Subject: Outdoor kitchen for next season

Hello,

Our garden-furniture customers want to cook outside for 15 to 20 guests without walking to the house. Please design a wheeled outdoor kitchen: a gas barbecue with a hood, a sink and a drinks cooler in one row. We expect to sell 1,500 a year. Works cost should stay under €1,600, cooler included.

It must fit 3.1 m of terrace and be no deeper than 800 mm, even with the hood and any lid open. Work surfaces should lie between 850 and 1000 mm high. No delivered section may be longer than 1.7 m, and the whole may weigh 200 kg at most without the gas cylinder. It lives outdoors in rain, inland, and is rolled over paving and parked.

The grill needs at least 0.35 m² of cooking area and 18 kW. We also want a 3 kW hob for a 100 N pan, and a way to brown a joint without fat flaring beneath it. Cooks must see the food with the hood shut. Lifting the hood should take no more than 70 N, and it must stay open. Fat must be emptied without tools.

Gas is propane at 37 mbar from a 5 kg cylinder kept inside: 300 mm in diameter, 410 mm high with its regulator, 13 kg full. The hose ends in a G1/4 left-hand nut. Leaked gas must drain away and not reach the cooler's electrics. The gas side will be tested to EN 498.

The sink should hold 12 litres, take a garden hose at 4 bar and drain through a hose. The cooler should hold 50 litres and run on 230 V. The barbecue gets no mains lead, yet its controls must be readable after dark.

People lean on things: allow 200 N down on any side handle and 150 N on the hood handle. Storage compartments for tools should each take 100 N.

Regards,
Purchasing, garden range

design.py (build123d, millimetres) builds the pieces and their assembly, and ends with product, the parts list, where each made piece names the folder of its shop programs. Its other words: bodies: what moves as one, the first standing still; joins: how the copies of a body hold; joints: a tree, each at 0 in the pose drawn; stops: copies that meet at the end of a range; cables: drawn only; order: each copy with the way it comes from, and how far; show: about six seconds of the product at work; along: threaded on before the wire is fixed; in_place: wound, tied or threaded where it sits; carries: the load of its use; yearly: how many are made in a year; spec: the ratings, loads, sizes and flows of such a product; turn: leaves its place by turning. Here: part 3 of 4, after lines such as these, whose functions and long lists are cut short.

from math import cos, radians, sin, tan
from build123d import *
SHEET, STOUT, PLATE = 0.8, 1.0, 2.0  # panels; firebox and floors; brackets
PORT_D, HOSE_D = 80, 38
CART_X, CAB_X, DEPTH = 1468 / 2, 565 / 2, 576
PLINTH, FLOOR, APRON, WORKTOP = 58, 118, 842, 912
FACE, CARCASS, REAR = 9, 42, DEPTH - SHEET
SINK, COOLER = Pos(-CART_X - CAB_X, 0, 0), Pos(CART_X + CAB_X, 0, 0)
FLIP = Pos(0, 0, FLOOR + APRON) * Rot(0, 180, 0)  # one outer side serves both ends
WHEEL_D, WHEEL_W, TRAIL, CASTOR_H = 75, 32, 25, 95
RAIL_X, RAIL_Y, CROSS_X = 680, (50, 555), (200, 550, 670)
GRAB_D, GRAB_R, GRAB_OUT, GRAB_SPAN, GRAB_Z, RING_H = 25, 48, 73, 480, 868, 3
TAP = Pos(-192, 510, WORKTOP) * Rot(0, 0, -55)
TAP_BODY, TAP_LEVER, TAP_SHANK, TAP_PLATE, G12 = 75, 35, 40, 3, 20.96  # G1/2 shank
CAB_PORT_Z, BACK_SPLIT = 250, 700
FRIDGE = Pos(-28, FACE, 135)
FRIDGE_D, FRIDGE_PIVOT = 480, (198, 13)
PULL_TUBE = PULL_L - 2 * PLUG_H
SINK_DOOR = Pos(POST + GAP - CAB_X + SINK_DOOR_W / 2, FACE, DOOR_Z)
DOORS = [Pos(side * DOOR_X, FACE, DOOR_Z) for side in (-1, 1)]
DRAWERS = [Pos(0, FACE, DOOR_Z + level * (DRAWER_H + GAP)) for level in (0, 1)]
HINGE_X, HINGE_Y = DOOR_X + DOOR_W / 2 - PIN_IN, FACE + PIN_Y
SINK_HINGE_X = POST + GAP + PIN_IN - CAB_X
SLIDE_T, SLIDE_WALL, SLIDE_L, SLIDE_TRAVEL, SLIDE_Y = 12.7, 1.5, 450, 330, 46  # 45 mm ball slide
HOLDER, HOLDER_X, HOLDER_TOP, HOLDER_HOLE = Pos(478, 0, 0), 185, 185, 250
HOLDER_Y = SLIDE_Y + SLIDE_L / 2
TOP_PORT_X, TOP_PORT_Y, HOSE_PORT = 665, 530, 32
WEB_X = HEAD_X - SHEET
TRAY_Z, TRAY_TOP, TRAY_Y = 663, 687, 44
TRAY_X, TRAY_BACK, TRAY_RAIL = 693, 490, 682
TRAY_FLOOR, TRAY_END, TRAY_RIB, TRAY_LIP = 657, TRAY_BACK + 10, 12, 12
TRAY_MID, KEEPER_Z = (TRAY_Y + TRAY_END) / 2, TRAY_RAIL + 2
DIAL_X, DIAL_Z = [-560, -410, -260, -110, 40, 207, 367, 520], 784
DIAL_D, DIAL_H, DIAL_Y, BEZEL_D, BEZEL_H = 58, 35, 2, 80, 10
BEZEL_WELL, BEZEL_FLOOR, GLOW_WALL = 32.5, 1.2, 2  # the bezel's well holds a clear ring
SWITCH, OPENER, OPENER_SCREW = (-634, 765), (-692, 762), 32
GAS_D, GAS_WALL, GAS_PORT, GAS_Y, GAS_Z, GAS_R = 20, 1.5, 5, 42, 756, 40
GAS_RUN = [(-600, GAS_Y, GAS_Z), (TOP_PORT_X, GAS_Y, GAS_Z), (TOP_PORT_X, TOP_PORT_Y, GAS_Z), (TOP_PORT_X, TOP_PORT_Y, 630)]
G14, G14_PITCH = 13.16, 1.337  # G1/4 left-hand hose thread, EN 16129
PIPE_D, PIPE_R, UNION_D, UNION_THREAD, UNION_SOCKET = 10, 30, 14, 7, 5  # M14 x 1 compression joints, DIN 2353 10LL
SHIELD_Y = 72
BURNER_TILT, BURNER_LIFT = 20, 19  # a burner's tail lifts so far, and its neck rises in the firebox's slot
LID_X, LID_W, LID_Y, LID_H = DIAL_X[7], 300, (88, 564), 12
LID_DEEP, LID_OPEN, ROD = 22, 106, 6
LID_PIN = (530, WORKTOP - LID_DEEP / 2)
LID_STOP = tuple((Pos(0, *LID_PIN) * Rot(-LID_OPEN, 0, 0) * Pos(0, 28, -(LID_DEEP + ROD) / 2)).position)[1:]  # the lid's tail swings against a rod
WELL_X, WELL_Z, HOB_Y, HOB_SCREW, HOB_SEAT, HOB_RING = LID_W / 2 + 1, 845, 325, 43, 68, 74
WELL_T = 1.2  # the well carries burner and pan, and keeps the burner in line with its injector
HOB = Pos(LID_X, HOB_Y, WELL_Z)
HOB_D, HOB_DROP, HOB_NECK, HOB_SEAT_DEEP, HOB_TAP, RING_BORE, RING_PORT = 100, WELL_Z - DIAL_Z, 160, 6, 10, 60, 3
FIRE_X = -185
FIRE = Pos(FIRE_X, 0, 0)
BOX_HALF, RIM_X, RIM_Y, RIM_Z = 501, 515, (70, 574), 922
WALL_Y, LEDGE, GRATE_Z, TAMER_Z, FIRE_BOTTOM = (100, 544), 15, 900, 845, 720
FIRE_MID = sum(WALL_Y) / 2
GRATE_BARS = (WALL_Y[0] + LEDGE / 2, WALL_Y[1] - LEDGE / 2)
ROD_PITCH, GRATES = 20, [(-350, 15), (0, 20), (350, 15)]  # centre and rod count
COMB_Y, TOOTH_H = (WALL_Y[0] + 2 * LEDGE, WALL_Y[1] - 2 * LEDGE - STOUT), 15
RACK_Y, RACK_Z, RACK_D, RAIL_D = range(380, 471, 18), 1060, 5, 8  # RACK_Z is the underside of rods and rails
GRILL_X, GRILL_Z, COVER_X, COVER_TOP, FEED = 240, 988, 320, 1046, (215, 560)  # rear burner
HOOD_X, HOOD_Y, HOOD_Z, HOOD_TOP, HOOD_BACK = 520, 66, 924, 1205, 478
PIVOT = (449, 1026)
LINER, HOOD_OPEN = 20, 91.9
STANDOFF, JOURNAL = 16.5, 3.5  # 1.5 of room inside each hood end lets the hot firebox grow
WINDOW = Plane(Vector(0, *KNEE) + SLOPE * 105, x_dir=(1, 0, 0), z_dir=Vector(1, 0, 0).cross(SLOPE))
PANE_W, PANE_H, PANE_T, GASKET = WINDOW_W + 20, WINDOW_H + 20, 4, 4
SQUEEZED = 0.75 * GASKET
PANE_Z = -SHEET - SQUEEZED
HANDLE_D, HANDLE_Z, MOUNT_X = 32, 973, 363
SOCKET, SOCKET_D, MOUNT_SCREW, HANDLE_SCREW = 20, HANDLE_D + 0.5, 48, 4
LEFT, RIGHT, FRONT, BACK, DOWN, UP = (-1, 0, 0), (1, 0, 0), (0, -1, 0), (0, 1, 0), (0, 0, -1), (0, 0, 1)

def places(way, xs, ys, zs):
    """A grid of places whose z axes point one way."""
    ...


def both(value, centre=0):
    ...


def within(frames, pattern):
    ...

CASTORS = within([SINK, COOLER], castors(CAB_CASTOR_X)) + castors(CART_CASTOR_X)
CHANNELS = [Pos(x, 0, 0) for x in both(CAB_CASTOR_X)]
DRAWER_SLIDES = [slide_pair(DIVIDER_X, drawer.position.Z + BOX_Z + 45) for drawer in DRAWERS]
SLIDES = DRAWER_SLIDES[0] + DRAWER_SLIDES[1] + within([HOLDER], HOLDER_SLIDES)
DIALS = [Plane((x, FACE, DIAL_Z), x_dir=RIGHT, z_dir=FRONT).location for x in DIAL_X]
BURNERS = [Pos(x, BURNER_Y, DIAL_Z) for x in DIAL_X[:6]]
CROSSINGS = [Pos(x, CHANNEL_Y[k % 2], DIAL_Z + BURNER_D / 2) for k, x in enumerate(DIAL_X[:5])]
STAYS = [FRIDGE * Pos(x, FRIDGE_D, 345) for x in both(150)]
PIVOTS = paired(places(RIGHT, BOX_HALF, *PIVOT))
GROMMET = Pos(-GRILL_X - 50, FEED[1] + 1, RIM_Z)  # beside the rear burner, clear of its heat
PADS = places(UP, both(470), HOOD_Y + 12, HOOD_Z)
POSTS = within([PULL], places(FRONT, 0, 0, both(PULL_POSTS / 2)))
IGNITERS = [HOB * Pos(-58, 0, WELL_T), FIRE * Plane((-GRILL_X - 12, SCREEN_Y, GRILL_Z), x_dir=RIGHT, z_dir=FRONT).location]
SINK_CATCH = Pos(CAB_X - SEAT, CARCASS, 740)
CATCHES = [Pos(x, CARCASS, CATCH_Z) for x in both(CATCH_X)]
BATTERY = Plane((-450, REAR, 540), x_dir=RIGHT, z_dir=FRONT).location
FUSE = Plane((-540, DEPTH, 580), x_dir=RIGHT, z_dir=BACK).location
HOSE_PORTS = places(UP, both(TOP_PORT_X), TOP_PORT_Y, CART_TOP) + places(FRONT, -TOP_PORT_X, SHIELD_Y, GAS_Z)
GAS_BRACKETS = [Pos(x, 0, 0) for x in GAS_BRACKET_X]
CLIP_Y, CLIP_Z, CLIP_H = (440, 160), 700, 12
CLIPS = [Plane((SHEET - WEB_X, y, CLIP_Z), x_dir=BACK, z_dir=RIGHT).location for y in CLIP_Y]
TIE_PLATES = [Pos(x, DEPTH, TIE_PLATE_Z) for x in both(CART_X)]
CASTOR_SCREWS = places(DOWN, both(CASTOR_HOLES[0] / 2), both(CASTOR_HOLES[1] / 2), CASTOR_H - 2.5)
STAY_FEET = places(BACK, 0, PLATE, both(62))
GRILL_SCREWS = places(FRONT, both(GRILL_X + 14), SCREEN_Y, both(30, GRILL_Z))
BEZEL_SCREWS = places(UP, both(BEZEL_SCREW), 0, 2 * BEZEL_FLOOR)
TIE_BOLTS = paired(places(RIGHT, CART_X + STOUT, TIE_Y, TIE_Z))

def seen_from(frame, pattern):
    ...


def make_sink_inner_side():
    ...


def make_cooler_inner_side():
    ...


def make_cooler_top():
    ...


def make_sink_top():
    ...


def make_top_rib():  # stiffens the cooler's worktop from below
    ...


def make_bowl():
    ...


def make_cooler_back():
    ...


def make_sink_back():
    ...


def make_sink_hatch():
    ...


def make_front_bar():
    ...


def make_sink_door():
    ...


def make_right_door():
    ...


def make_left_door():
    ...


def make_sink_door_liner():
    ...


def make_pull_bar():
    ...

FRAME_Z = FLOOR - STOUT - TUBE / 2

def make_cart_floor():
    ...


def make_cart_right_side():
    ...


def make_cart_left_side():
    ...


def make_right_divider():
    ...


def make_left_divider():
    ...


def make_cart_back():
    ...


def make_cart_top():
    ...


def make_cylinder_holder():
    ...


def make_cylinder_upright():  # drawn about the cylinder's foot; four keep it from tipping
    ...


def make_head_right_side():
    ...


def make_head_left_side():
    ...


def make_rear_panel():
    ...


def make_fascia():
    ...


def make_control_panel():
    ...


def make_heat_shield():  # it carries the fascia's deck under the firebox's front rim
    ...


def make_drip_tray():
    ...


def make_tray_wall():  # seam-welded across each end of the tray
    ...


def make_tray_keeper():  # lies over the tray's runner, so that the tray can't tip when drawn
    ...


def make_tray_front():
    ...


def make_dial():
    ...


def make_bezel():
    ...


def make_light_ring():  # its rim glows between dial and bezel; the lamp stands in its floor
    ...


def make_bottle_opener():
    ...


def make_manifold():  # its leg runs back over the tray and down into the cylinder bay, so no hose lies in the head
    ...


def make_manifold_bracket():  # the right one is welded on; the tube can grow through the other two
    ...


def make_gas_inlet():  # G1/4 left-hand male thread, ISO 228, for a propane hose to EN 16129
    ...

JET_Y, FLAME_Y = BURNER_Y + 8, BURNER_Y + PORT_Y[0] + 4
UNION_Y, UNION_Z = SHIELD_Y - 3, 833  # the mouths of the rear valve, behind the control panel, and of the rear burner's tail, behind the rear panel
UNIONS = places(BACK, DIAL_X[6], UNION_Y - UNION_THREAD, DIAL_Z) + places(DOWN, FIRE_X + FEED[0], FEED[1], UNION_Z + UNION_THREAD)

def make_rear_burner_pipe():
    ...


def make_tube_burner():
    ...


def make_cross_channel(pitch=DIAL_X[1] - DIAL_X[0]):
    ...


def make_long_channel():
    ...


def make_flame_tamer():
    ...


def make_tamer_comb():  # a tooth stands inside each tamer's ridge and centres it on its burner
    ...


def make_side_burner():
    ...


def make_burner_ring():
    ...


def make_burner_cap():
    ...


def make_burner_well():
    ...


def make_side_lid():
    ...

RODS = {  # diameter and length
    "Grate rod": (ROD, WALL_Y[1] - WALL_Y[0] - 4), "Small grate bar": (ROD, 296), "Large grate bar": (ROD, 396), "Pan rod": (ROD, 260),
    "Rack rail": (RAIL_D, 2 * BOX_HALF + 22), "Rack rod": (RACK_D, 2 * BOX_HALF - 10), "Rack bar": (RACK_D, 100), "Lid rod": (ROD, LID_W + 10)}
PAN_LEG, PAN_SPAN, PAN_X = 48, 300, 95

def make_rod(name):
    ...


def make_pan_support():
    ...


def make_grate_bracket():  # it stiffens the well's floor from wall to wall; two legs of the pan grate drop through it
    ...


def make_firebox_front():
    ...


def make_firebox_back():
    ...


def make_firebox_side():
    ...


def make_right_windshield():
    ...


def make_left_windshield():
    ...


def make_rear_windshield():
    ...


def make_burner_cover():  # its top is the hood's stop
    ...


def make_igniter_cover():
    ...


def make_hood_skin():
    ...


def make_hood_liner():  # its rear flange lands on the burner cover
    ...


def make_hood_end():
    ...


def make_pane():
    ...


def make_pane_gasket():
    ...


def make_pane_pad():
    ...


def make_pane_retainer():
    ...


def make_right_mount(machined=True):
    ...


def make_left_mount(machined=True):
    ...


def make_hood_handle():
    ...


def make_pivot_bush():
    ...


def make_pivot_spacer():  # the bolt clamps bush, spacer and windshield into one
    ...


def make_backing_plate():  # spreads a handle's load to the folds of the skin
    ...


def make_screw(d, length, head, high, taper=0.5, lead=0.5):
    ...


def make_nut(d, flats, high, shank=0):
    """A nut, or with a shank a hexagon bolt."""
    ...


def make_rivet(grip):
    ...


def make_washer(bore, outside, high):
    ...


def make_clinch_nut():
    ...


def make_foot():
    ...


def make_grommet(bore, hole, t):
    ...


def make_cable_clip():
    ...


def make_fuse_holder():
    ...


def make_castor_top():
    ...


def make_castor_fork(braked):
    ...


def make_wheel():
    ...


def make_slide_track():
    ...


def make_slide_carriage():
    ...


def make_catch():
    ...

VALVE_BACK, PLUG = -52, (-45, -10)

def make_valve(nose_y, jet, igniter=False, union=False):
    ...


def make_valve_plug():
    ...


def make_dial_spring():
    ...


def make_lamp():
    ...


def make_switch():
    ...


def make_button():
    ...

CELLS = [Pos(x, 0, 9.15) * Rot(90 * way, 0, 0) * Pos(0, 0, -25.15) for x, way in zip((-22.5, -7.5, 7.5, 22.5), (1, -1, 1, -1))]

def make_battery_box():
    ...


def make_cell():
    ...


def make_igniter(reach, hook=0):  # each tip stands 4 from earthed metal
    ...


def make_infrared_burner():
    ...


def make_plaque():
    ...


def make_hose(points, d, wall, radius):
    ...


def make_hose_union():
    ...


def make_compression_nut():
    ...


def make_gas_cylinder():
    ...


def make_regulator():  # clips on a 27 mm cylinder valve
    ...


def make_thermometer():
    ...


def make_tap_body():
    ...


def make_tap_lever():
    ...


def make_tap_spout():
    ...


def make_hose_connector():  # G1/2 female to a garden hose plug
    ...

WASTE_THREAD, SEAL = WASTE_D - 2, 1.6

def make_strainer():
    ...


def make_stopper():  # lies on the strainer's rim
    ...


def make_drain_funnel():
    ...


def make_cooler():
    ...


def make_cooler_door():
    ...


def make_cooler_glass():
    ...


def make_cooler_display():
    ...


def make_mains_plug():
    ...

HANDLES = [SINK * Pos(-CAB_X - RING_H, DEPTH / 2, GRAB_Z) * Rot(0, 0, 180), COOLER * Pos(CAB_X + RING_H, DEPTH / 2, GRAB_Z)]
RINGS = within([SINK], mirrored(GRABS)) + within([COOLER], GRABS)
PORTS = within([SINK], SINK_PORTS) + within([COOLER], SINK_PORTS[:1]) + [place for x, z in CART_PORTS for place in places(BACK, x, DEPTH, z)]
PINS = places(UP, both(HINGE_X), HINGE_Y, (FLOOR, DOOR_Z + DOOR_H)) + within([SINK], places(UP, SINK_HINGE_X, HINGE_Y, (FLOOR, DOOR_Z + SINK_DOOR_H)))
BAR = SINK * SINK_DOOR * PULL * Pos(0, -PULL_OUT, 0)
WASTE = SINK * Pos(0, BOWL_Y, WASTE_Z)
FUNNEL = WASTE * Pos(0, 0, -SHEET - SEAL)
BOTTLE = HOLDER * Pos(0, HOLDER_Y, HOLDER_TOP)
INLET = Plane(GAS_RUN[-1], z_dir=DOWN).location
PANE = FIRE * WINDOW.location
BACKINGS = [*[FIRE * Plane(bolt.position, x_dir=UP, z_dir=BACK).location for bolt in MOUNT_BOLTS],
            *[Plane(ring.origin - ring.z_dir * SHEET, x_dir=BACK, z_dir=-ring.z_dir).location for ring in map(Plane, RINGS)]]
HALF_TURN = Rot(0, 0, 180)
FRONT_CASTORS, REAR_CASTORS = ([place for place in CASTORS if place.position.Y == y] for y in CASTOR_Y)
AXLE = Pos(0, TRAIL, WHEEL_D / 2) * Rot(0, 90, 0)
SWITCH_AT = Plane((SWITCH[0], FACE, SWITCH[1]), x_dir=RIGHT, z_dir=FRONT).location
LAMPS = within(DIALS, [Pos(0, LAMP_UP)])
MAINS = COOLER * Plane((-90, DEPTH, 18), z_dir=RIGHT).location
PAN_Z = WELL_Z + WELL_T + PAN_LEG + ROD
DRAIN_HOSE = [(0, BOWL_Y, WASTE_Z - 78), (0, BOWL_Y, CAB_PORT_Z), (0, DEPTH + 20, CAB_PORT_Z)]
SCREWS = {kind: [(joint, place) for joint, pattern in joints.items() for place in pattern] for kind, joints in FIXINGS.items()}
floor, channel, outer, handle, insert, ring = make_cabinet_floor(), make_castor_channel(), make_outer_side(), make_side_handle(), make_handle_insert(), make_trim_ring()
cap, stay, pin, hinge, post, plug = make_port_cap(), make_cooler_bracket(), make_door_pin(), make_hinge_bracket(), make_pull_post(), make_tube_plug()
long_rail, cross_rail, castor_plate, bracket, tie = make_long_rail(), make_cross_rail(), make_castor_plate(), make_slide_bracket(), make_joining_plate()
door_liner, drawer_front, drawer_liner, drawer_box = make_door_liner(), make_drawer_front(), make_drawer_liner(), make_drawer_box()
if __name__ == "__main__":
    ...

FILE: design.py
    dial, bezel, burner, crossing, tamer, support = make_dial(), make_bezel(), make_tube_burner(), make_cross_channel(), make_flame_tamer(), make_pan_support()
    wall, hood_end, retainer, pad, bush, spacer = make_firebox_side(), make_hood_end(), make_pane_retainer(), make_pane_pad(), make_pivot_bush(), make_pivot_spacer()

    glow, gas_bracket, comb, grate_bracket = make_light_ring(), make_manifold_bracket(), make_tamer_comb(), make_grate_bracket()
    tray_wall, keeper = make_tray_wall(), make_tray_keeper()
    rods = {name: make_rod(name) for name in RODS}
    swivel, plain, braked, wheel = make_castor_top(), make_castor_fork(False), make_castor_fork(True), make_wheel()
    track, carriage, catch = make_slide_track(), make_slide_carriage(), make_catch()

    valve, stem, lamp, cell, spring = make_valve(JET_Y, 0.92, igniter=True), make_valve_plug(), make_lamp(), make_cell(), make_dial_spring()
    seal, foot, nut, clinch = make_washer(WASTE_THREAD, 112, SEAL), make_foot(), make_nut(6, 10, 7), make_clinch_nut()
    castor_screw, sheet_screw = make_screw(4.8, 13, 9.1, 4, 1.9, 3.8), make_screw(4, 8, 8, 3.1, 1, 2.5)
    m4, m5 = make_screw(4, 8, 8, 3.1), make_screw(5, 10, 9.5, 2.75)
    m6, pivot_bolt, bolt = make_screw(6, 16, 10.5, 3.3), make_screw(6, 30, 10.5, 3.3), make_nut(6, 10, 4, 12)
    short_rivet, long_rivet = make_rivet(SLIDE_WALL + SHEET), make_rivet(SLIDE_WALL + PLATE)
    opposite = Pos(0, 2 * FIRE_MID, 0) * HALF_TURN

    assembly = Compound(children=[
        *[Pos(0, y, FRAME_Z) * long_rail for y in RAIL_Y],  # Long rail
        *[Pos(x, sum(RAIL_Y) / 2, FRAME_Z) * cross_rail for cross in CROSS_X for x in both(cross)],  # Cross rail
        *[place * castor_plate for place in CASTORS[8:]],  # Castor plate
        Pos() * make_cart_floor(),  # Cart floor-1
        Pos() * make_cart_left_side(),  # Cart left side-1
        Pos() * make_cart_right_side(),  # Cart right side-1
        Pos() * make_left_divider(),  # Left divider-1
        Pos() * make_right_divider(),  # Right divider-1
        Pos() * make_cart_back(),  # Cart back-1
        Pos() * make_cart_top(),  # Cart top-1
        DOORS[0] * make_left_door(),  # Left door-1
        DOORS[1] * make_right_door(),  # Right door-1
        *[place * door_liner for place in DOORS],  # Door liner
        *[place * pin for place in PINS],  # Door pin
        *[Pos(x, 0, 0) * hinge for x in both(HINGE_X)],  # Hinge bracket
        *[place * drawer_front for place in DRAWERS],  # Drawer front
        *[place * drawer_liner for place in DRAWERS],  # Drawer liner
        *[place * drawer_box for place in DRAWERS],  # Drawer box
        HOLDER * make_cylinder_holder(),  # Cylinder holder-1
        *[BOTTLE * Rot(0, 0, turn) * make_cylinder_upright() for turn in (45, 135, 225, 315)],  # Cylinder upright
        *[HOLDER * place * bracket for place in (Pos(0, 2 * HOLDER_Y, 0) * HALF_TURN, Pos())],  # Slide bracket
        Pos() * make_head_left_side(),  # Head left side-1
        Pos() * make_head_right_side(),  # Head right side-1
        Pos() * make_rear_panel(),  # Rear panel-1
        Pos() * make_fascia(),  # Fascia-1
        Pos() * make_control_panel(),  # Control panel-1
        Pos() * make_heat_shield(),  # Heat shield-1
        Pos() * make_drip_tray(),  # Drip tray-1
        *[place * tray_wall for place in (Pos(0, TRAY_Y, 0), Pos(0, TRAY_END, 0) * HALF_TURN)],  # Tray wall
        Pos() * make_tray_front(),  # Tray front-1
        *[place * keeper for place in (Pos(0, 2 * TRAY_MID, 0) * HALF_TURN, Pos())],  # Tray keeper
        *[place * Pos(0, 0, FACE - DIAL_Y) * dial for place in DIALS],  # Dial
        *[place * Pos(0, 0, FACE - DIAL_Y) * spring for place in DIALS],  # Dial spring
        *[place * bezel for place in DIALS],  # Bezel
        *[place * glow for place in DIALS],  # Light ring
        Plane((OPENER[0], FACE, OPENER[1]), x_dir=RIGHT, z_dir=FRONT).location * make_bottle_opener(),  # Bottle opener-1
        Pos() * make_manifold(),  # Manifold-1
        *[place * gas_bracket for place in GAS_BRACKETS],  # Manifold bracket
        INLET * make_gas_inlet(),  # Gas inlet-1
        *[place * plug for place in places(RIGHT, *GAS_RUN[0]) + within([BAR], [Rot(turn, 0, 0) * Pos(0, 0, -PULL_TUBE / 2) for turn in (0, 180)])],  # Tube plug
        *[place * burner for place in BURNERS],  # Tube burner
        *[place * crossing for place in CROSSINGS[:4]],  # Cross channel
        CROSSINGS[4] * make_long_channel(),  # Long cross channel-1
        *[Pos(x, FIRE_MID, TAMER_Z) * tamer for x in DIAL_X[:6]],  # Flame tamer
        *[FIRE * Pos(0, y, 0) * comb for y in COMB_Y],  # Tamer comb
        *[FIRE * Pos(x + ROD_PITCH * (k - (count - 1) / 2), FIRE_MID, GRATE_Z + 1.5 * ROD) * Rot(0, 0, 90) * rods["Grate rod"] for x, count in GRATES for k in range(count)],  # Grate rod
        *[FIRE * Pos(x, y, GRATE_Z + ROD / 2) * rods["Small grate bar"] for x, _ in GRATES[::2] for y in GRATE_BARS],  # Small grate bar
        *[FIRE * Pos(0, y, GRATE_Z + ROD / 2) * rods["Large grate bar"] for y in GRATE_BARS],  # Large grate bar
        *[FIRE * Pos(0, y, RACK_Z + RAIL_D / 2) * rods["Rack rail"] for y in (RACK_Y[0], RACK_Y[-1])],  # Rack rail
        *[FIRE * Pos(0, y, RACK_Z + RACK_D / 2) * rods["Rack rod"] for y in RACK_Y[1:-1]],  # Rack rod
        *[FIRE * Pos(x, (RACK_Y[0] + RACK_Y[-1]) / 2, RACK_Z - RACK_D / 2) * Rot(0, 0, 90) * rods["Rack bar"] for x in (-480, 0, 480)],  # Rack bar
        Pos() * make_burner_well(),  # Burner well-1
        HOB * make_side_burner(),  # Side burner-1
        HOB * make_burner_ring(),  # Burner ring-1
        HOB * Pos(0, 0, 16) * make_burner_cap(),  # Burner cap-1
        *[HOB * Pos(x, 0, WELL_T) * support for x in both(PAN_X)],  # Pan support
        *[HOB * turn * grate_bracket for turn in (HALF_TURN, Pos())],  # Grate bracket
        *[Pos(LID_X, HOB_Y + y, PAN_Z) * rods["Pan rod"] for y in range(-120, 121, 40)],  # Pan rod
        Pos(LID_X, 0, 0) * make_side_lid(),  # Side lid-1
        *[Pos(LID_X, *place) * rods["Lid rod"] for place in (LID_PIN, LID_STOP)],  # Lid rod
        FIRE * make_firebox_front(),  # Firebox front-1
        FIRE * make_firebox_back(),  # Firebox back-1
        *[FIRE * place * wall for place in (opposite, Pos())],  # Firebox side
        FIRE * make_left_windshield(),  # Left windshield-1
        FIRE * make_right_windshield(),  # Right windshield-1
        FIRE * make_rear_windshield(),  # Rear windshield-1
        FIRE * make_burner_cover(),  # Burner cover-1
        FIRE * make_igniter_cover(),  # Igniter cover-1
        FIRE * make_hood_skin(),  # Hood skin-1
        FIRE * make_hood_liner(),  # Hood liner-1
        *[FIRE * Pos(x, 0, 0) * hood_end for x in (-HOOD_X, HOOD_X - STOUT)],  # Hood end
        PANE * Pos(0, 0, (PANE_Z - SHEET - GASKET) / 2) * make_pane_gasket(),  # Pane gasket-1
        *[PANE * turn * Pos(0, 0, PANE_Z - PANE_T - (GASKET + SQUEEZED) / 2) * pad for turn in (HALF_TURN, Pos())],  # Pane pad
        *[PANE * turn * retainer for turn in (HALF_TURN, Pos())],  # Pane retainer
        FIRE * Pos(-MOUNT_X, 0, HANDLE_Z) * make_left_mount(),  # Left mount-1
        FIRE * Pos(MOUNT_X, 0, HANDLE_Z) * make_right_mount(),  # Right mount-1
        FIRE * Pos(0, 0, HANDLE_Z - (SOCKET_D - HANDLE_D) / 2) * Rot(0, 90, 0) * make_hood_handle(),  # Hood handle-1
        *[FIRE * place * Pos(0, 0, STANDOFF) * bush for place in PIVOTS],  # Pivot bush
        *[FIRE * place * spacer for place in PIVOTS],  # Pivot spacer
        *[cabinet * floor for cabinet in (SINK, COOLER)],  # Cabinet floor
        *[place * channel for place in within([SINK, COOLER], CHANNELS)],  # Castor channel
        *[place * outer for place in (SINK * FLIP, COOLER)],  # Outer side
        SINK * make_sink_inner_side(),  # Sink inner side-1
        COOLER * make_cooler_inner_side(),  # Cooler inner side-1
        SINK * make_sink_top(),  # Sink top-1
        COOLER * make_cooler_top(),  # Cooler top-1
        SINK * make_sink_back(),  # Sink back-1
        SINK * make_sink_hatch(),  # Sink hatch-1
        COOLER * make_cooler_back(),  # Cooler back-1
        COOLER * make_front_bar(),  # Front bar-1
        *[COOLER * place * stay for place in STAYS],  # Cooler bracket
        *[place * handle for place in HANDLES],  # Side handle
        *[place * ring for place in RINGS],  # Trim ring
        *[place * Pos(0, 0, RING_H) * insert for place in RINGS],  # Handle insert
        SINK * make_bowl(),  # Bowl-1
        SINK * SINK_DOOR * make_sink_door(),  # Sink door-1
        SINK * SINK_DOOR * make_sink_door_liner(),  # Sink door liner-1
        BAR * make_pull_bar(),  # Pull bar-1
        *[SINK * SINK_DOOR * place * post for place in POSTS],  # Pull post
        *[place * cap for place in PORTS],  # Port cap
        *[place * make_backing_plate() for place in BACKINGS],  # Backing plate
        *[place * tie for place in TIE_PLATES],  # Joining plate
        *[COOLER * Pos(x, 0, 0) * make_top_rib() for x in (-180, -60, 60, 180)],  # Top rib
        PANE * make_pane(),  # Pane-1
        PANE * Pos(0, 0, PANE_Z + 1) * make_thermometer(),  # Thermometer-1
        *[PANE * Pos(0, 0, z) * make_washer(8.4, 20, 1) for z in (PANE_Z, PANE_Z - PANE_T - 1)],  # Thermometer washer
        PANE * Pos(0, 0, PANE_Z - PANE_T - 5) * make_nut(8, 13, 4),  # Thermometer nut-1
        *[FIRE * place * foot for place in PADS],  # Hood pad
        *[place * swivel for place in REAR_CASTORS],  # Castor
        *[place * plain for place in REAR_CASTORS],  # Castor fork
        *[place * AXLE * wheel for place in REAR_CASTORS],  # Castor wheel
        *[place * swivel for place in FRONT_CASTORS],  # Braked castor
        *[place * braked for place in FRONT_CASTORS],  # Braked castor fork
        *[place * AXLE * wheel for place in FRONT_CASTORS],  # Braked castor wheel
        *[place * track for place in SLIDES],  # Slide track
        *[place * carriage for place in SLIDES],  # Slide carriage
        *[place * catch for place in CATCHES + [SINK * SINK_CATCH]],  # Door magnet
        *[place * valve for place in DIALS[:6]],  # Main valve
        DIALS[6] * make_valve(UNION_Y, 4, union=True),  # Rear valve-1
        DIALS[7] * make_valve(HOB_Y - HOB_NECK + 8, 0.92),  # Side valve-1
        *[place * stem for place in DIALS[:6]],  # Main plug
        DIALS[6] * stem,  # Rear plug-1
        DIALS[7] * stem,  # Side plug-1
        IGNITERS[0] * make_igniter(17),  # Side igniter-1
        IGNITERS[1] * make_igniter(24, hook=5),  # Rear igniter-1
        FIRE * GROMMET * make_grommet(3, 7, STOUT),  # Grommet-1
        *[place * make_grommet(GAS_D, HOSE_PORT, SHEET) for place in HOSE_PORTS],  # Hose grommet
        *[place * make_cable_clip() for place in CLIPS],  # Cable clip
        FUSE * make_fuse_holder(),  # Fuse holder-1
        FIRE * make_infrared_burner(),  # Infrared burner-1
        FIRE * make_plaque(),  # Infrared plaque-1
        Pos() * make_rear_burner_pipe(),  # Rear burner pipe-1
        *[place * make_compression_nut() for place in UNIONS],  # Compression nut
        INLET * Pos(0, 0, 10) * make_hose_union(),  # Hose union-1
        BOTTLE * make_gas_cylinder(),  # Gas cylinder-1
        BOTTLE * Pos(0, 0, 340) * make_regulator(),  # Regulator-1
        *[place * lamp for place in LAMPS],  # Dial lamp
        SWITCH_AT * make_switch(),  # Light switch-1
        SWITCH_AT * make_button(),  # Switch button-1
        SWITCH_AT * Pos(0, 0, -SHEET - 3) * make_nut(19, 22, 3),  # Switch nut-1
        BATTERY * make_battery_box(),  # Battery box-1
        *[BATTERY * place * cell for place in CELLS],  # Cell
        SINK * TAP * make_tap_body(),  # Tap body-1
        SINK * TAP * make_tap_spout(),  # Tap spout-1
        SINK * TAP * Pos(0, 0, TAP_LEVER) * make_tap_lever(),  # Tap lever-1
        SINK * TAP * Pos(0, 0, -SHEET - TAP_PLATE) * make_washer(G12 + 0.5, 60, TAP_PLATE),  # Tap washer-1
        SINK * TAP * Pos(0, 0, -SHEET - TAP_PLATE - 6) * make_nut(G12, 30, 6),  # Tap nut-1
        SINK * TAP * Pos(0, 0, -TAP_SHANK) * make_hose_connector(),  # Hose connector-1
        WASTE * Pos(0, 0, SEAL) * make_strainer(),  # Strainer-1
        WASTE * Pos(0, 0, SEAL + 1.2) * make_stopper(),  # Stopper-1
        *[place * seal for place in (WASTE, FUNNEL)],  # Drain seal
        FUNNEL * make_drain_funnel(),  # Drain funnel-1
        SINK * make_hose(DRAIN_HOSE, HOSE_D, 3, 90),  # Drain hose-1
        FUNNEL * Pos(0, 0, -94) * make_washer(HOSE_D, HOSE_D + 2, 12),  # Hose clip-1
        COOLER * FRIDGE * make_cooler(),  # Cooler-1
        COOLER * FRIDGE * make_cooler_door(),  # Cooler door-1
        COOLER * FRIDGE * make_cooler_glass(),  # Cooler glass-1

        COOLER * FRIDGE * make_cooler_display(),  # Cooler display-1
        MAINS * make_mains_plug(),  # Mains plug-1
        *[place * sheet_screw for _, place in SCREWS["Screw"]],  # Screw
        *[place * short_rivet for _, place in SCREWS["Short rivet"]],  # Short rivet
        *[place * long_rivet for _, place in SCREWS["Long rivet"]],  # Long rivet
        *[place * castor_screw for place in within(CASTORS, CASTOR_SCREWS)],  # Castor screw
        *[place * m4 for _, place in SCREWS["Machine screw"]],  # Machine screw
        *[place * Pos(0, 0, PLATE) * m6 for place in BACKINGS[:2]],  # Mount screw

        *[SINK * SINK_DOOR * place * Rot(180, 0, 0) * Pos(0, 0, SHEET) * m5 for place in POSTS],  # Post screw
        *[place * Pos(0, 0, PLATE) * m6 for place in BACKINGS[2:]],  # Handle screw
        *[FIRE * place * Pos(0, 0, STANDOFF + JOURNAL + RING_H) * pivot_bolt for place in PIVOTS],  # Pivot bolt
        *[FIRE * place * Pos(0, 0, -PLATE) * Rot(180, 0, 0) * clinch for place in PIVOTS],  # Pivot nut
        *[place * bolt for place in TIE_BOLTS],  # Tie bolt
        *[place * Pos(0, 0, -2 * STOUT) * Rot(180, 0, 0) * nut for place in TIE_BOLTS],  # Tie nut
    ])


# ---- The product
def copies(piece, *numbers):
    return [f"{piece}-{n}" for n in numbers or (1,)]


def run(piece, last, first=1):
    return copies(piece, *range(first, last + 1))


def screws(*joints):
    return {f"{kind}-{k}": Plane(place) for kind, listed in SCREWS.items() for k, (joint, place) in enumerate(listed, 1) if joint in joints}


def at(place, *point):
    return tuple((place * Pos(*point)).position)


def put(names, way=UP, travel=300):
    return {"put": [names] if isinstance(names, str) else names, "from": tuple(way), "travel": travel}


def group(name, *steps):
    return {"group": name, "steps": list(steps)}


def drive(joint, out=None, middle=None, reach=40):
    """The steps that drive one joint's screws along their axes. Those under a flange come in from out, clear of it on the side toward middle."""
    paths = {}
    for name, seat in screws(joint).items():
        aside = [] if middle is None else [(reach if seat.origin.X < middle else -reach, 0, 0)]
        moves = [seat.z_dir * 40, *aside, Vector(out) * 800] if out else [seat.z_dir * 15]
        paths.setdefault(tuple(tuple(round(v, 3) + 0 for v in move) for move in moves), []).append(name)
    return [{"put": names, "path": path} for path, names in paths.items()]


def rivet(joint, parted, way):
    """The steps that set one joint's rivets from inside the slides, whose other halves are drawn off meanwhile."""
    return [{**put(name, seat.z_dir, 10), "aside": dict.fromkeys(parted, tuple(Vector(way) * (SLIDE_L + 10)))} for name, seat in screws(joint).items()]


def drawer(k, level):
    return [f"Drawer front-{k}", f"Drawer liner-{k}", f"Drawer box-{k}", *copies("Slide carriage", 2 * k - 1, 2 * k), *screws(f"{level} box", f"{level} front")]


def sideways(piece, travel, inward=False):
    """A left and a right copy, each from its own side."""
    return [put(f"{piece}-{k}", way, travel) for k, way in zip((1, 2), (RIGHT, LEFT) if inward else (LEFT, RIGHT))]


def castor_steps(cabinet):
    pair = (2 * cabinet + 1, 2 * cabinet + 2)
    return [*[put([f"{name}-{k}", f"{name} fork-{k}", f"{name} wheel-{k}"], DOWN, 60) for name in ("Castor", "Braked castor") for k in pair],
            put(run("Castor screw", 16 * cabinet + 16, 16 * cabinet + 1), DOWN, 100)]


def slide(k, way):
    return put([f"Slide track-{k}", f"Slide carriage-{k}"], way, 30)


def valve_steps(row):
    return [put([f"{kind} valve-{k}", f"{kind} plug-{k}"], LEFT, 1200) for kind, k in row[::-1]]


def cabinet_base(k, name):
    return [put(f"Cabinet floor-{k}"), put(copies("Castor channel", 2 * k - 1, 2 * k), DOWN, 80), *drive(f"{name} channels"), *castor_steps(k - 1),
            put([f"Outer side-{k}", f"{name.title()} inner side-1"], UP, 50), *drive(f"{name} sides", UP, (SINK, COOLER)[k - 1].position.X)]


def side_handle(k, out):
    ends = (2 * k - 1, 2 * k)
    back = -Vector(out)
    return [group(f"handle {k}", put(f"Side handle-{k}"), put(copies("Handle insert", *ends), back, 20)),
            put(copies("Trim ring", *ends), out, 20), put(f"@handle {k}", out, 30),
            *[{"put": names, "path": [back * 40, (0, 0, -100)]} for names in (copies("Backing plate", 2 * k + 1, 2 * k + 2), copies("Handle screw", *ends))]]


def hinge_joint(name, where, axis, limits, **more):
    return {"name": name, "type": "hinge", "on": "frame", "moves": name, "at": where, "axis": tuple(axis), **({"range": limits} if limits else {}), **more}


def slide_joint(name, where, axis, travel, **more):
    return {"name": name, "type": "slide", "on": "frame", "moves": name, "at": where, "axis": axis, "range": [0, travel], **more}


def wire(*points, d=1.5, finish="black rubber"):
    return {"d": d, "finish": finish, "through": [["frame", p] if len(p) == 3 else list(p) for p in points]}


def thread(male, d, pitch, start, end):
    return {"male": male, "d": d, "pitch": pitch, "from": start, "to": end}


def tapped(pattern, depth, start=0):
    return [thread(False, 4, 0.7, at(place, 0, 0, -start), at(place, 0, 0, -depth)) for place in pattern]


def made(material, finish, *names, **more):
    return {name: {"folder": name.lower().replace(" ", "_"), "material": material, "finish": finish, **more} for name in names}


def bought(what, finish, material, grams, **more):
    return {"bought": what, "finish": finish, "material": material, "grams": grams, **more}


STEEL, INOX, BRUSHED = "steel", "stainless steel 304", "stainless steel"
HARD = "stainless steel 420"
CASTOR, BRAKED = "swivel plate castor 75 mm, 70 kg", "braked swivel plate castor 75 mm, 70 kg"
BALL_SLIDE = "stainless ball-bearing drawer slide 45 x 450, 35 kg, with hold-in detent"
VALVES = {"Main": "barbecue gas valve with piezo flame igniter and manifold clamp, injector 0.92, 3.55 kW",
          "Rear": "barbecue gas valve with piezo igniter, manifold clamp and 10 mm compression outlet",
          "Side": "barbecue gas valve with piezo igniter and manifold clamp, injector 0.92, 3.55 kW"}
VALVE_COPIES = [("Main", k) for k in range(1, 7)] + [("Rear", 1), ("Side", 1)]
VALVE_THREADS = tapped(BEZEL_SCREWS, 2 * BEZEL_FLOOR + SHEET + 6, 2 * BEZEL_FLOOR + SHEET)
OUTLET = thread(True, UNION_D, 1, (0, 0, FACE - UNION_Y), (0, 0, VALVE_BACK))
FRIDGE_UNIT, TAP_UNIT = "outdoor beverage cooler 60 l, 230 V 85 W, IPX4, with thermostat", "swan-neck cold tap G1/2 with ceramic cartridge and base gasket"
INFRARED, PUSH = "infrared rear gas burner 4.5 kW with feed tail, 10 mm compression inlet, injector 1.02 and air inlet", "latching push switch 19 mm, IP65, 2 A"
CASTOR_COPIES = [(name, k, place) for name, row in (("Castor", REAR_CASTORS), ("Braked castor", FRONT_CASTORS)) for k, place in enumerate(row, 1)]
GRATE_RODS = [run("Grate rod", 15), run("Grate rod", 35, 16), run("Grate rod", 50, 36)]
GRATE_FRAMES = [copies("Small grate bar", 1, 2), copies("Large grate bar", 1, 2), copies("Small grate bar", 3, 4)]
RACK_RODS = run("Rack rail", 2) + run("Rack rod", 4)
SPARK = [(20, 16, -40), (22, 22, -48), (22, 4, -60), (22, 0, -90)]
BURNER_PULL = (0, 60 * cos(radians(BURNER_TILT)), 60 * sin(radians(BURNER_TILT)))
OUTWARD, INWARD = WINDOW.z_dir, -WINDOW.z_dir
LOOM = [*[(-TOP_PORT_X, TOP_PORT_Y, z) for z in (620, 670)], *[(SHEET + CLIP_H - 1.5 - WEB_X, y, CLIP_Z) for y in (TOP_PORT_Y - 20, CLIP_Y[0] + 20, *CLIP_Y, CLIP_Y[1] - 20)],
        (-TOP_PORT_X - 35, SHIELD_Y + 22, GAS_Z - 10), *[(-TOP_PORT_X, SHIELD_Y + y, GAS_Z) for y in (8, -10)]]

product = {
    "name": "Outdoor gas barbecue kitchen with sink and beverage cooler",
    "yearly": 1500,
    "pieces": {
        **made("mild steel S235", "black paint", "Long rail", "Cross rail", "Castor plate"),
        **made("stainless steel 430", BRUSHED, "Cart floor", "Cart left side", "Cart right side", "Left divider", "Right divider", "Cart back", "Cart top",
               "Left door", "Right door", "Door liner", "Hinge bracket", "Drawer front", "Drawer liner", "Drawer box", "Cylinder holder", "Slide bracket",
               "Head left side", "Head right side", "Rear panel", "Heat shield", "Cabinet floor", "Castor channel", "Outer side", "Sink inner side",
               "Cooler inner side", "Sink back", "Sink hatch", "Cooler back", "Front bar", "Cooler bracket", "Sink door",
               "Sink door liner", "Joining plate", "Tray keeper", "Cylinder upright", "Top rib"),
        **made(INOX, BRUSHED, "Fascia", "Control panel", "Drip tray", "Tray front", "Manifold", "Tube plug", "Tube burner", "Cross channel", "Long cross channel",
               "Flame tamer", *RODS, "Burner well", "Pan support", "Side lid", "Firebox front", "Firebox back", "Firebox side", "Left windshield",
               "Right windshield", "Rear windshield", "Burner cover", "Igniter cover", "Hood skin", "Hood liner", "Hood end", "Pane retainer", "Hood handle",
               "Side handle", "Trim ring", "Handle insert", "Bowl", "Pull bar", "Pull post", "Rear burner pipe", "Backing plate",
               "Tray wall", "Manifold bracket", "Tamer comb", "Grate bracket", "Sink top", "Cooler top"),
        **made(INOX, BRUSHED, "Gas inlet", threads=[thread(True, G14, G14_PITCH, (0, 0, 22), (0, 0, 10))]),
        **made("zinc", "chrome", "Dial", "Bezel", "Bottle opener", "Left mount", "Right mount"),
        **made("PC", "clear", "Light ring"),
        **made("brass C360", "brass", "Door pin", "Burner ring", "Burner cap", "Pivot spacer"),
        **made("brass C360", "chrome", "Pivot bush"),
        **made("cast iron", "black paint", "Side burner"),
        **made("rubber EPDM", "black rubber", "Port cap"),
        **made("felt", "felt", "Pane gasket", "Pane pad"),  # glass-fibre felt for 500 C
        "Stopper": bought("rubber sink stopper 100 mm for a basket strainer", "black rubber", "rubber EPDM", 50),
        "Tap washer": bought("clamping washer 21.5 x 60 x 3 for a G1/2 tap", BRUSHED, INOX, 58),
        "Pane": bought("toughened glass 700 x 160 x 4, drilled", "clear", "glass", 1120),
        "Thermometer": bought("bimetal hood thermometer 62 mm, 400 C", "chrome", INOX, 60, threads=[thread(True, 8, 1.25, (0, 0, 0), (0, 0, -15))]),
        "Thermometer washer": bought("mica sealing washer 8.4 x 20 x 1", "grey plastic", "mica", 1),
        "Thermometer nut": {"bought": "ISO4035 M8", "material": INOX},
        "Hood pad": bought("push-in silicone bumper 12 mm for a 5 mm hole", "black rubber", "silicone", 1),
        **{name + part: bought(what, finish, material, grams) for name, what in (("Castor", CASTOR), ("Braked castor", BRAKED))
           for part, finish, material, grams in (("", "zinc steel", STEEL, 100), (" fork", "zinc steel", STEEL, 140), (" wheel", "black plastic", "PA6", 110))},
        "Slide track": bought(BALL_SLIDE, BRUSHED, INOX, 260),
        "Slide carriage": bought(BALL_SLIDE, BRUSHED, INOX, 220),
        "Door magnet": bought("snap-in magnetic door catch, 30 N", "black plastic", "PA6", 15),
        **{f"{kind} valve": bought(what, "brass", "brass", 140, threads=VALVE_THREADS + ([OUTLET] if kind == "Rear" else [])) for kind, what in VALVES.items()},
        **{f"{kind} plug": bought(what, "brass", "brass", 35) for kind, what in VALVES.items()},
        "Dial spring": bought("barbed knob spring clip for an 8 mm D shaft", BRUSHED, "stainless spring steel 301", 1, flexible=True),
        "Grommet": bought("silicone cable grommet 3 x 7", "black rubber", "silicone", 1),
        "Hose grommet": bought("open silicone grommet 20 x 32", "black rubber", "silicone", 3),
        "Cable clip": bought("push-in cable clip 8 mm for a 4.8 hole, heat-stabilised", "black plastic", "PA6", 1),
        "Fuse holder": bought("snap-in panel fuse holder IP44 with fuse 5 x 20, T 0.5 A", "black plastic", "PA6", 6),
        "Side igniter": bought("ceramic spark electrode, 17 mm reach", "white plastic", "ceramic", 12),
        "Rear igniter": bought("ceramic spark electrode, 24 mm reach, hooked tip", "white plastic", "ceramic", 12),
        "Infrared burner": bought(INFRARED, BRUSHED, INOX, 900, threads=[*tapped(GRILL_SCREWS, 5, STOUT), thread(True, UNION_D, 1, (*FEED, UNION_Z), (*FEED, UNION_Z + 12))]),
        "Compression nut": bought("compression nut M14 x 1 with olive for 10 mm tube", "brass", "brass", 14, threads=[thread(False, UNION_D, 1, (0, 0, 0), (0, 0, UNION_THREAD + 1))]),
        "Infrared plaque": bought(INFRARED, "#d8cbb0 plastic", "ceramic", 300),
        "Hose union": bought("gas hose union G1/4 left-hand with NBR washer and crimped tail", "brass", "brass", 24, threads=[thread(False, G14, G14_PITCH, (0, 0, 0), (0, 0, 12))]),
        "Gas cylinder": bought("5 kg propane cylinder with 27 mm valve", "#2f6b3a paint", STEEL, 13000),  # the user's; a larger one stands outside, its hose through a rear port
        "Regulator": bought("clip-on propane regulator 27 mm, 37 mbar, 2.5 kg/h", "#b3261e paint", "zinc", 350),
        "Dial lamp": bought("snap-in LED indicator 5 mm, 6 V 20 mA with built-in resistor", "#3a7bff plastic", "PC", 1),
        "Light switch": bought(PUSH, "chrome", INOX, 20, threads=[thread(True, 19, 1, (0, 0, 0), (0, 0, -14))]), "Switch button": bought(PUSH, "chrome", INOX, 4),
        "Switch nut": bought("panel nut M19 x 1", "chrome", "brass", 4, threads=[thread(False, 19, 1, (0, 0, 0), (0, 0, 3))]),
        "Battery box": bought("battery holder 4 x AA, 6 V, with spring clips", "black plastic", "PP", 25), "Cell": {"bought": "CELL AA"},
        "Tap body": bought(TAP_UNIT, "chrome", INOX, 350, threads=[thread(True, G12, 1.814, (0, 0, -3), (0, 0, -TAP_SHANK))]),
        "Tap spout": bought(TAP_UNIT, "chrome", INOX, 180), "Tap lever": bought(TAP_UNIT, "chrome", INOX, 90),
        "Tap nut": bought("back nut G1/2", "brass", "brass", 20, threads=[thread(False, G12, 1.814, (0, 0, 0), (0, 0, 6))]),
        "Hose connector": bought("garden hose quick connector G1/2 with washer", "#e07a1a plastic", "ABS", 12, threads=[thread(False, G12, 1.814, (0, 0, 0), (0, 0, 10))]),
        "Strainer": bought("basket waste strainer 90 mm", "chrome", INOX, 110, threads=[thread(True, WASTE_THREAD, 2, (0, 0, -4), (0, 0, -20))]),
        "Drain seal": bought("waste washer 88 x 112 x 2, squeezed to 1.6", "black rubber", "rubber EPDM", 8),
        "Drain funnel": bought("waste funnel 90 mm with 32 mm spigot", "grey plastic", "PP", 75, threads=[thread(False, WASTE_THREAD, 2, (0, 0, 0), (0, 0, -24))]),
        "Drain hose": bought("flexible waste hose 32 mm", "grey plastic", "TPE", 180, tube=HOSE_D),
        "Hose clip": bought("worm-drive hose clip 32-50", BRUSHED, INOX, 11),
        "Cooler": bought(FRIDGE_UNIT, "black paint", STEEL, 19000, threads=tapped(seen_from(FRIDGE, within(STAYS, STAY_FEET)), 12, PLATE)), "Cooler door": bought(FRIDGE_UNIT, BRUSHED, INOX, 2500),
        "Cooler glass": bought(FRIDGE_UNIT, "clear", "glass", 3200), "Cooler display": bought(FRIDGE_UNIT, "black plastic", "PC", 150),
        "Mains plug": bought("moulded earthed plug of the cooler's lead, 250 V 16 A, IP44", "black plastic", "PVC", 45),
        "Pivot nut": {"bought": "CLINCH M6", "material": "stainless steel 420"},  # hardened, to clinch in 304
        "Screw": bought("hardened stainless pan-head thin-sheet screw M4 x 8, 450 HV; its blunt 2 mm nose and tapered lead draw a collar and roll the thread", BRUSHED, HARD, 1.4,
                        threads=[thread(True, 4, -0.7, (0, 0, 0), (0, 0, -8))]),
        "Castor screw": {"bought": "TAPPING 4.8x13", "material": HARD, "finish": BRUSHED},
        **{name: {"bought": size, "material": INOX, "finish": BRUSHED} for name, size in {  # the ISO 7380 screws also have a locking patch
            "Machine screw": "ISO7045 M4x8", "Mount screw": "ISO7380 M6x16",
            "Post screw": "ISO7380 M5x10", "Handle screw": "ISO7380 M6x16", "Pivot bolt": "ISO7380 M6x30",
            "Tie bolt": "ISO4017 M6x12", "Tie nut": "ISO7040 M6", "Short rivet": "RIVET 4x2.3", "Long rivet": "RIVET 4x3.5"}.items()}},
    "bodies": {
        "frame": ["Cart floor-1"],
        "hood": ["Hood skin-1", "Hood liner-1", *run("Hood end", 2), "Pane-1", "Pane gasket-1", *run("Pane pad", 2), *run("Pane retainer", 2), *screws("retainers", "collars"),
                 "Thermometer-1", *run("Thermometer washer", 2), "Thermometer nut-1", "Left mount-1", "Right mount-1", "Hood handle-1", *run("Mount screw", 2), *run("Hood pad", 2),
                 *run("Backing plate", 2)],
        "side lid": ["Side lid-1"],
        "left door": ["Left door-1", "Door liner-1", "Door pin-2"],
        "right door": ["Right door-1", "Door liner-2", "Door pin-4"],
        "sink door": ["Sink door-1", "Sink door liner-1", "Door pin-6", "Pull bar-1", *copies("Tube plug", 2, 3), *run("Pull post", 2), *run("Post screw", 2)],
        "cooler door": ["Cooler door-1", "Cooler glass-1", "Cooler display-1"],
        **{f"{level} drawer": drawer(k, level) for k, level in ((1, "lower"), (2, "upper"))},
        "holder": ["Cylinder holder-1", *run("Cylinder upright", 4), *copies("Slide carriage", 5, 6), *screws("holder"), "Gas cylinder-1", "Regulator-1"],
        "drip tray": ["Drip tray-1", *run("Tray wall", 2), "Tray front-1"],
        **{f"dial {n}": [f"Dial-{n}", f"Dial spring-{n}", f"{kind} plug-{k}"] for n, (kind, k) in enumerate(VALVE_COPIES, 1)},
        "tap lever": ["Tap lever-1"], "spout": ["Tap spout-1"], "button": ["Switch button-1"],
        **{f"{part} {n}": [f"{name} {part}-{k}"] for n, (name, k, _) in enumerate(CASTOR_COPIES, 1) for part in ("fork", "wheel")}},
    "joins": [
        *[[rail, cross, "weld"] for rail in run("Long rail", 2) for cross in run("Cross rail", 6)],  # MIG
        *[[f"Castor plate-{k + 1}", f"Cross rail-{n + k % 2}", "weld"] for k in range(4) for n in (3, 5)],
        *[[a, b, "weld"] for a, b in [  # TIG; the tray front is spot welded
            ("Left door-1", "Door liner-1"), ("Right door-1", "Door liner-2"), ("Sink door-1", "Sink door liner-1"), ("Drawer front-1", "Drawer liner-1"),
            ("Drawer front-2", "Drawer liner-2"), ("Drip tray-1", "Tray wall-1"), ("Drip tray-1", "Tray wall-2"), ("Tray wall-1", "Tray front-1"),
            ("Manifold-1", "Tube plug-1"), ("Manifold-1", "Gas inlet-1"), ("Manifold-1", "Manifold bracket-3")]],
        *[[bracket, "Burner well-1", "weld"] for bracket in run("Grate bracket", 2)],  # spot welds
        ["Tamer comb-1", "Firebox front-1", "weld"], ["Tamer comb-2", "Firebox back-1", "weld"],  # spot welds
        *[[rod, "Burner well-1", "weld"] for rod in run("Lid rod", 2)],
        *[["Pull bar-1", name, "weld"] for name in copies("Tube plug", 2, 3) + run("Pull post", 2)],
        *[[f"Side handle-{(k + 1) // 2}", f"Handle insert-{k}", "weld"] for k in range(1, 5)],
        *[[a, b, "weld"] for a in ("Firebox front-1", "Firebox back-1") for b in run("Firebox side", 2)],
        *[[plate, "Hood skin-1", "weld"] for plate in run("Backing plate", 2)],  # spot welds, under the mounts' feet
        *[[a, b, "weld"] for a in ("Hood skin-1", "Hood liner-1") for b in run("Hood end", 2)],
        *[[a, b, "weld"] for tops, bars in [*zip(GRATE_RODS, GRATE_FRAMES), (RACK_RODS, run("Rack bar", 3)), (run("Pan rod", 7), run("Pan support", 2))]  # resistance welds
          for a in tops for b in bars],
        *[[bars[k], wall, "rests"] for bars in GRATE_FRAMES for k, wall in enumerate(("Firebox front-1", "Firebox back-1"))],
        *[[tamer, wall, "rests"] for tamer in run("Flame tamer", 6) for wall in ("Firebox front-1", "Firebox back-1")],
        *[[rail, side, "rests"] for rail in run("Rack rail", 2) for side in ("Left windshield-1", "Right windshield-1")],
        *[[support, "Burner well-1", "rests"] for support in run("Pan support", 2)],
        *[[f"Door pin-{k}", f"{door} door-1", "rests"] for k, door in ((2, "Left"), (4, "Right"), (6, "Sink"))],
        ["Burner ring-1", "Side burner-1", "rests"], ["Burner cap-1", "Burner ring-1", "rests"], ["Gas cylinder-1", "Cylinder holder-1", "rests"],
        ["Stopper-1", "Strainer-1", "rests"],
        ["Bowl-1", "Sink top-1", "glue"],  # silicone adhesive
        *[[rib, "Cooler top-1", "glue"] for rib in run("Top rib", 4)],  # epoxy
        *[[pad, "Hood skin-1", "snap"] for pad in run("Hood pad", 2)],
        *[[f"{kind} valve-{k}", "Manifold-1", "clamp"] for kind, k in VALVE_COPIES],
        *[[f"Dial spring-{n}", held, "clamp"] for n, (kind, k) in enumerate(VALVE_COPIES, 1) for held in (f"Dial-{n}", f"{kind} plug-{k}")],
        *[[lamp, "Control panel-1", "snap"] for lamp in run("Dial lamp", 8)],
        *[[cell, "Battery box-1", "snap"] for cell in run("Cell", 4)],  # also held end to end by the holder's contact springs
        *[[f"Hose grommet-{k}", panel, "snap"] for k, panel in enumerate(("Cart top-1", "Cart top-1", "Heat shield-1"), 1)],
        *[[clip, "Head left side-1", "snap"] for clip in run("Cable clip", 2)],
        ["Grommet-1", "Firebox back-1", "snap"], ["Fuse holder-1", "Cart back-1", "snap"],
        ["Pivot nut-1", "Left windshield-1", "press"], ["Pivot nut-2", "Right windshield-1", "press"],  # clinched
        *[[pad, "Pane-1", "glue"] for pad in run("Pane pad", 2)],  # stuck on for fitting; the retainers then clamp them
        *[[f"Door magnet-{k}", panel, "snap"] for k, panel in enumerate(("Left divider-1", "Right divider-1", "Sink inner side-1"), 1)],
        *[[f"Port cap-{k}", panel, "snap"] for k, panel in enumerate(("Sink back-1", "Sink back-1", "Cooler back-1", "Cart back-1", "Cart back-1"), 1)],
        ["Regulator-1", "Gas cylinder-1", "clamp"],  # its own catch locks in the valve's groove
        *[[upright, "Cylinder holder-1", "weld"] for upright in run("Cylinder upright", 4)],  # spot welds
        *[["Rear burner pipe-1", nut, "crimp"] for nut in run("Compression nut", 2)],  # each nut swages its olive onto the pipe
        ["Hose clip-1", "Drain hose-1", "clamp"], ["Drain hose-1", "Drain funnel-1", "press"]],  # pushed on by hand and squeezed by the clip

    "joints": [
        hinge_joint("hood", (FIRE_X, *PIVOT), LEFT, [0, HOOD_OPEN]),
        hinge_joint("side lid", (LID_X, *LID_PIN), LEFT, [0, LID_OPEN]),
        # Magnets hold the doors shut. They have no stays, and open until they meet what is beside them
        hinge_joint("left door", (-HINGE_X, HINGE_Y, FLOOR), DOWN, [0, 126]),
        hinge_joint("right door", (HINGE_X, HINGE_Y, FLOOR), UP, [0, 140]),
        hinge_joint("sink door", at(SINK, SINK_HINGE_X, HINGE_Y, FLOOR), DOWN, [0, 123]),
        hinge_joint("cooler door", at(COOLER * FRIDGE, *FRIDGE_PIVOT, 0), UP, [0, 130], holds_by=["Cooler door-1", "Cooler-1"]),
        *[slide_joint(f"{level} drawer", at(pair[0], 0, 0, 0), FRONT, SLIDE_TRAVEL, holds_by=[f"Slide carriage-{k}", f"Slide track-{k}"])
          for level, pair, k in zip(("lower", "upper"), DRAWER_SLIDES, (1, 3))],  # at full travel the slides' levers also let a drawer off
        slide_joint("holder", at(SLIDES[4], 0, 0, 0), FRONT, SLIDE_TRAVEL, after={"right door": 100}, holds_by=["Slide carriage-5", "Slide track-5"]),
        slide_joint("drip tray", (0, TRAY_Y, TRAY_RAIL), FRONT, 400, comes_out=True),
        # Off, high at 90, low at 180. A dial is also pressed in 3 mm to leave off, for which its bezel has room
        *[hinge_joint(f"dial {n}", at(DIALS[n - 1], 0, 0, 0), FRONT, [0, 180], holds_by=[f"{kind} plug-{k}", f"{kind} valve-{k}"]) for n, (kind, k) in enumerate(VALVE_COPIES, 1)],
        hinge_joint("tap lever", at(SINK * TAP, 0, 0, TAP_LEVER), Plane(TAP).x_dir, [0, 90], holds_by=["Tap lever-1", "Tap body-1"]),
        hinge_joint("spout", at(SINK * TAP, 0, 0, TAP_BODY), UP, None, holds_by=["Tap spout-1", "Tap body-1"]),
        slide_joint("button", at(SWITCH_AT, 0, 0, 0), BACK, 2),  # it latches on and off by its own spring and cam
        *[hinge_joint(f"fork {n}", at(place, 0, 0, CASTOR_H), UP, None) for n, (*_, place) in enumerate(CASTOR_COPIES, 1)],
        *[hinge_joint(f"wheel {n}", at(place * AXLE, 0, 0, 0), RIGHT, None, on=f"fork {n}") for n, (*_, place) in enumerate(CASTOR_COPIES, 1)]],

    "stops": [
        {"joint": "hood", "at": 0, "between": ["Hood pad-1", "Firebox front-1"]}, {"joint": "hood", "at": HOOD_OPEN, "between": ["Hood liner-1", "Burner cover-1"]},
        {"joint": "side lid", "at": 0, "between": ["Side lid-1", "Burner well-1"]}, {"joint": "side lid", "at": LID_OPEN, "between": ["Side lid-1", "Lid rod-2"]},
        {"joint": "left door", "at": 0, "between": ["Door liner-1", "Door magnet-1"]}, {"joint": "right door", "at": 0, "between": ["Door liner-2", "Door magnet-2"]},
        {"joint": "sink door", "at": 0, "between": ["Sink door liner-1", "Door magnet-3"]}],
    "cables": [
        wire(("holder", at(BOTTLE, 0, 65, 357)), at(BOTTLE, 0, 170, 345), at(BOTTLE, 40, 240, 200), at(BOTTLE, 115, 250, 120), *[at(INLET, 0, 0, z) for z in (210, 90, 45)],
             d=15, finish="#d9661f rubber"),  # gas hose, 8 mm bore, all within the cylinder bay; its loop lets the holder slide out
        wire(at(COOLER, 0, FACE + FRIDGE_D, CAB_PORT_Z), at(COOLER, 0, DEPTH + 8, CAB_PORT_Z), at(COOLER, 8, DEPTH + 22, 200), at(COOLER, 20, DEPTH + 15, 50),
             at(MAINS, 0, 0, 55), d=7),  # the cooler's three-core lead
        wire(at(BATTERY, -22, 33, 8), at(FUSE, 20, 0, -40), at(FUSE, 3, 0, -34), finish="red rubber"),  # silicone-insulated: cells, fuse, switch, lamps in parallel, and back
        wire(at(FUSE, -3, 0, -34), *LOOM, at(SWITCH_AT, -4, 0, -34), finish="red rubber"),
        wire(at(SWITCH_AT, 4, 0, -34), at(LAMPS[0], 2, 0, -15), finish="red rubber"),
        wire(at(BATTERY, 22, 33, 8), at(BATTERY, 0, 70, 20), *[(x + 3, y, z) for x, y, z in LOOM], at(LAMPS[0], -2, 0, -15)),
        *[wire(at(a, x, 0, -15), at(a, 75, 6 + x, -25), at(b, x, 0, -15), finish=colour) for a, b in zip(LAMPS, LAMPS[1:]) for x, colour in ((2, "red rubber"), (-2, "black rubber"))],
        # Ignition leads, silicone in glass-fibre sleeving; the rear one runs low behind the firebox
        wire(*[at(DIALS[7], *p) for p in SPARK], at(HOB, -40, -110, -30), at(IGNITERS[0], 0, 0, -24), d=2.5, finish="white rubber"),
        wire(*[at(DIALS[6], *p) for p in SPARK], at(DIALS[6], 22, -20, -480), (DIAL_X[6] - 30, FEED[1], GAS_Z), at(FIRE * GROMMET, 50, 0, GAS_Z - RIM_Z),
             *[at(FIRE * GROMMET, 0, 0, z) for z in (-110, -15, 12)], at(IGNITERS[1], -20, -15, -36), at(IGNITERS[1], 0, 0, -24), d=2.5, finish="white rubber")],
    "order": [
        put("Long rail-1"), put(run("Cross rail", 6), BACK, 30), put("Long rail-2", BACK, 30), put(run("Castor plate", 4), DOWN, 30), *castor_steps(2),
        put("Cart floor-1", UP, 80), *drive("frame"),
        put(["Cart left side-1", "Cart right side-1", "Left divider-1", "Right divider-1"], UP, 50), *drive("cart sides", UP, 0), *drive("dividers", UP, 0, -40),
        group("holder", put("Cylinder holder-1"), put(run("Cylinder upright", 4), UP, 30), slide(5, LEFT), slide(6, RIGHT), *rivet("holder", copies("Slide track", 5, 6), BACK), *sideways("Slide bracket", 30),
              *rivet("holder tracks", ["Cylinder holder-1", *run("Cylinder upright", 4), *copies("Slide carriage", 5, 6), *screws("holder")], FRONT)),
        put("@holder", UP, 550), *drive("slide brackets"), put("Gas cylinder-1", UP, 550), put("Regulator-1", UP, 150), put(run("Door magnet", 2), FRONT, 30),
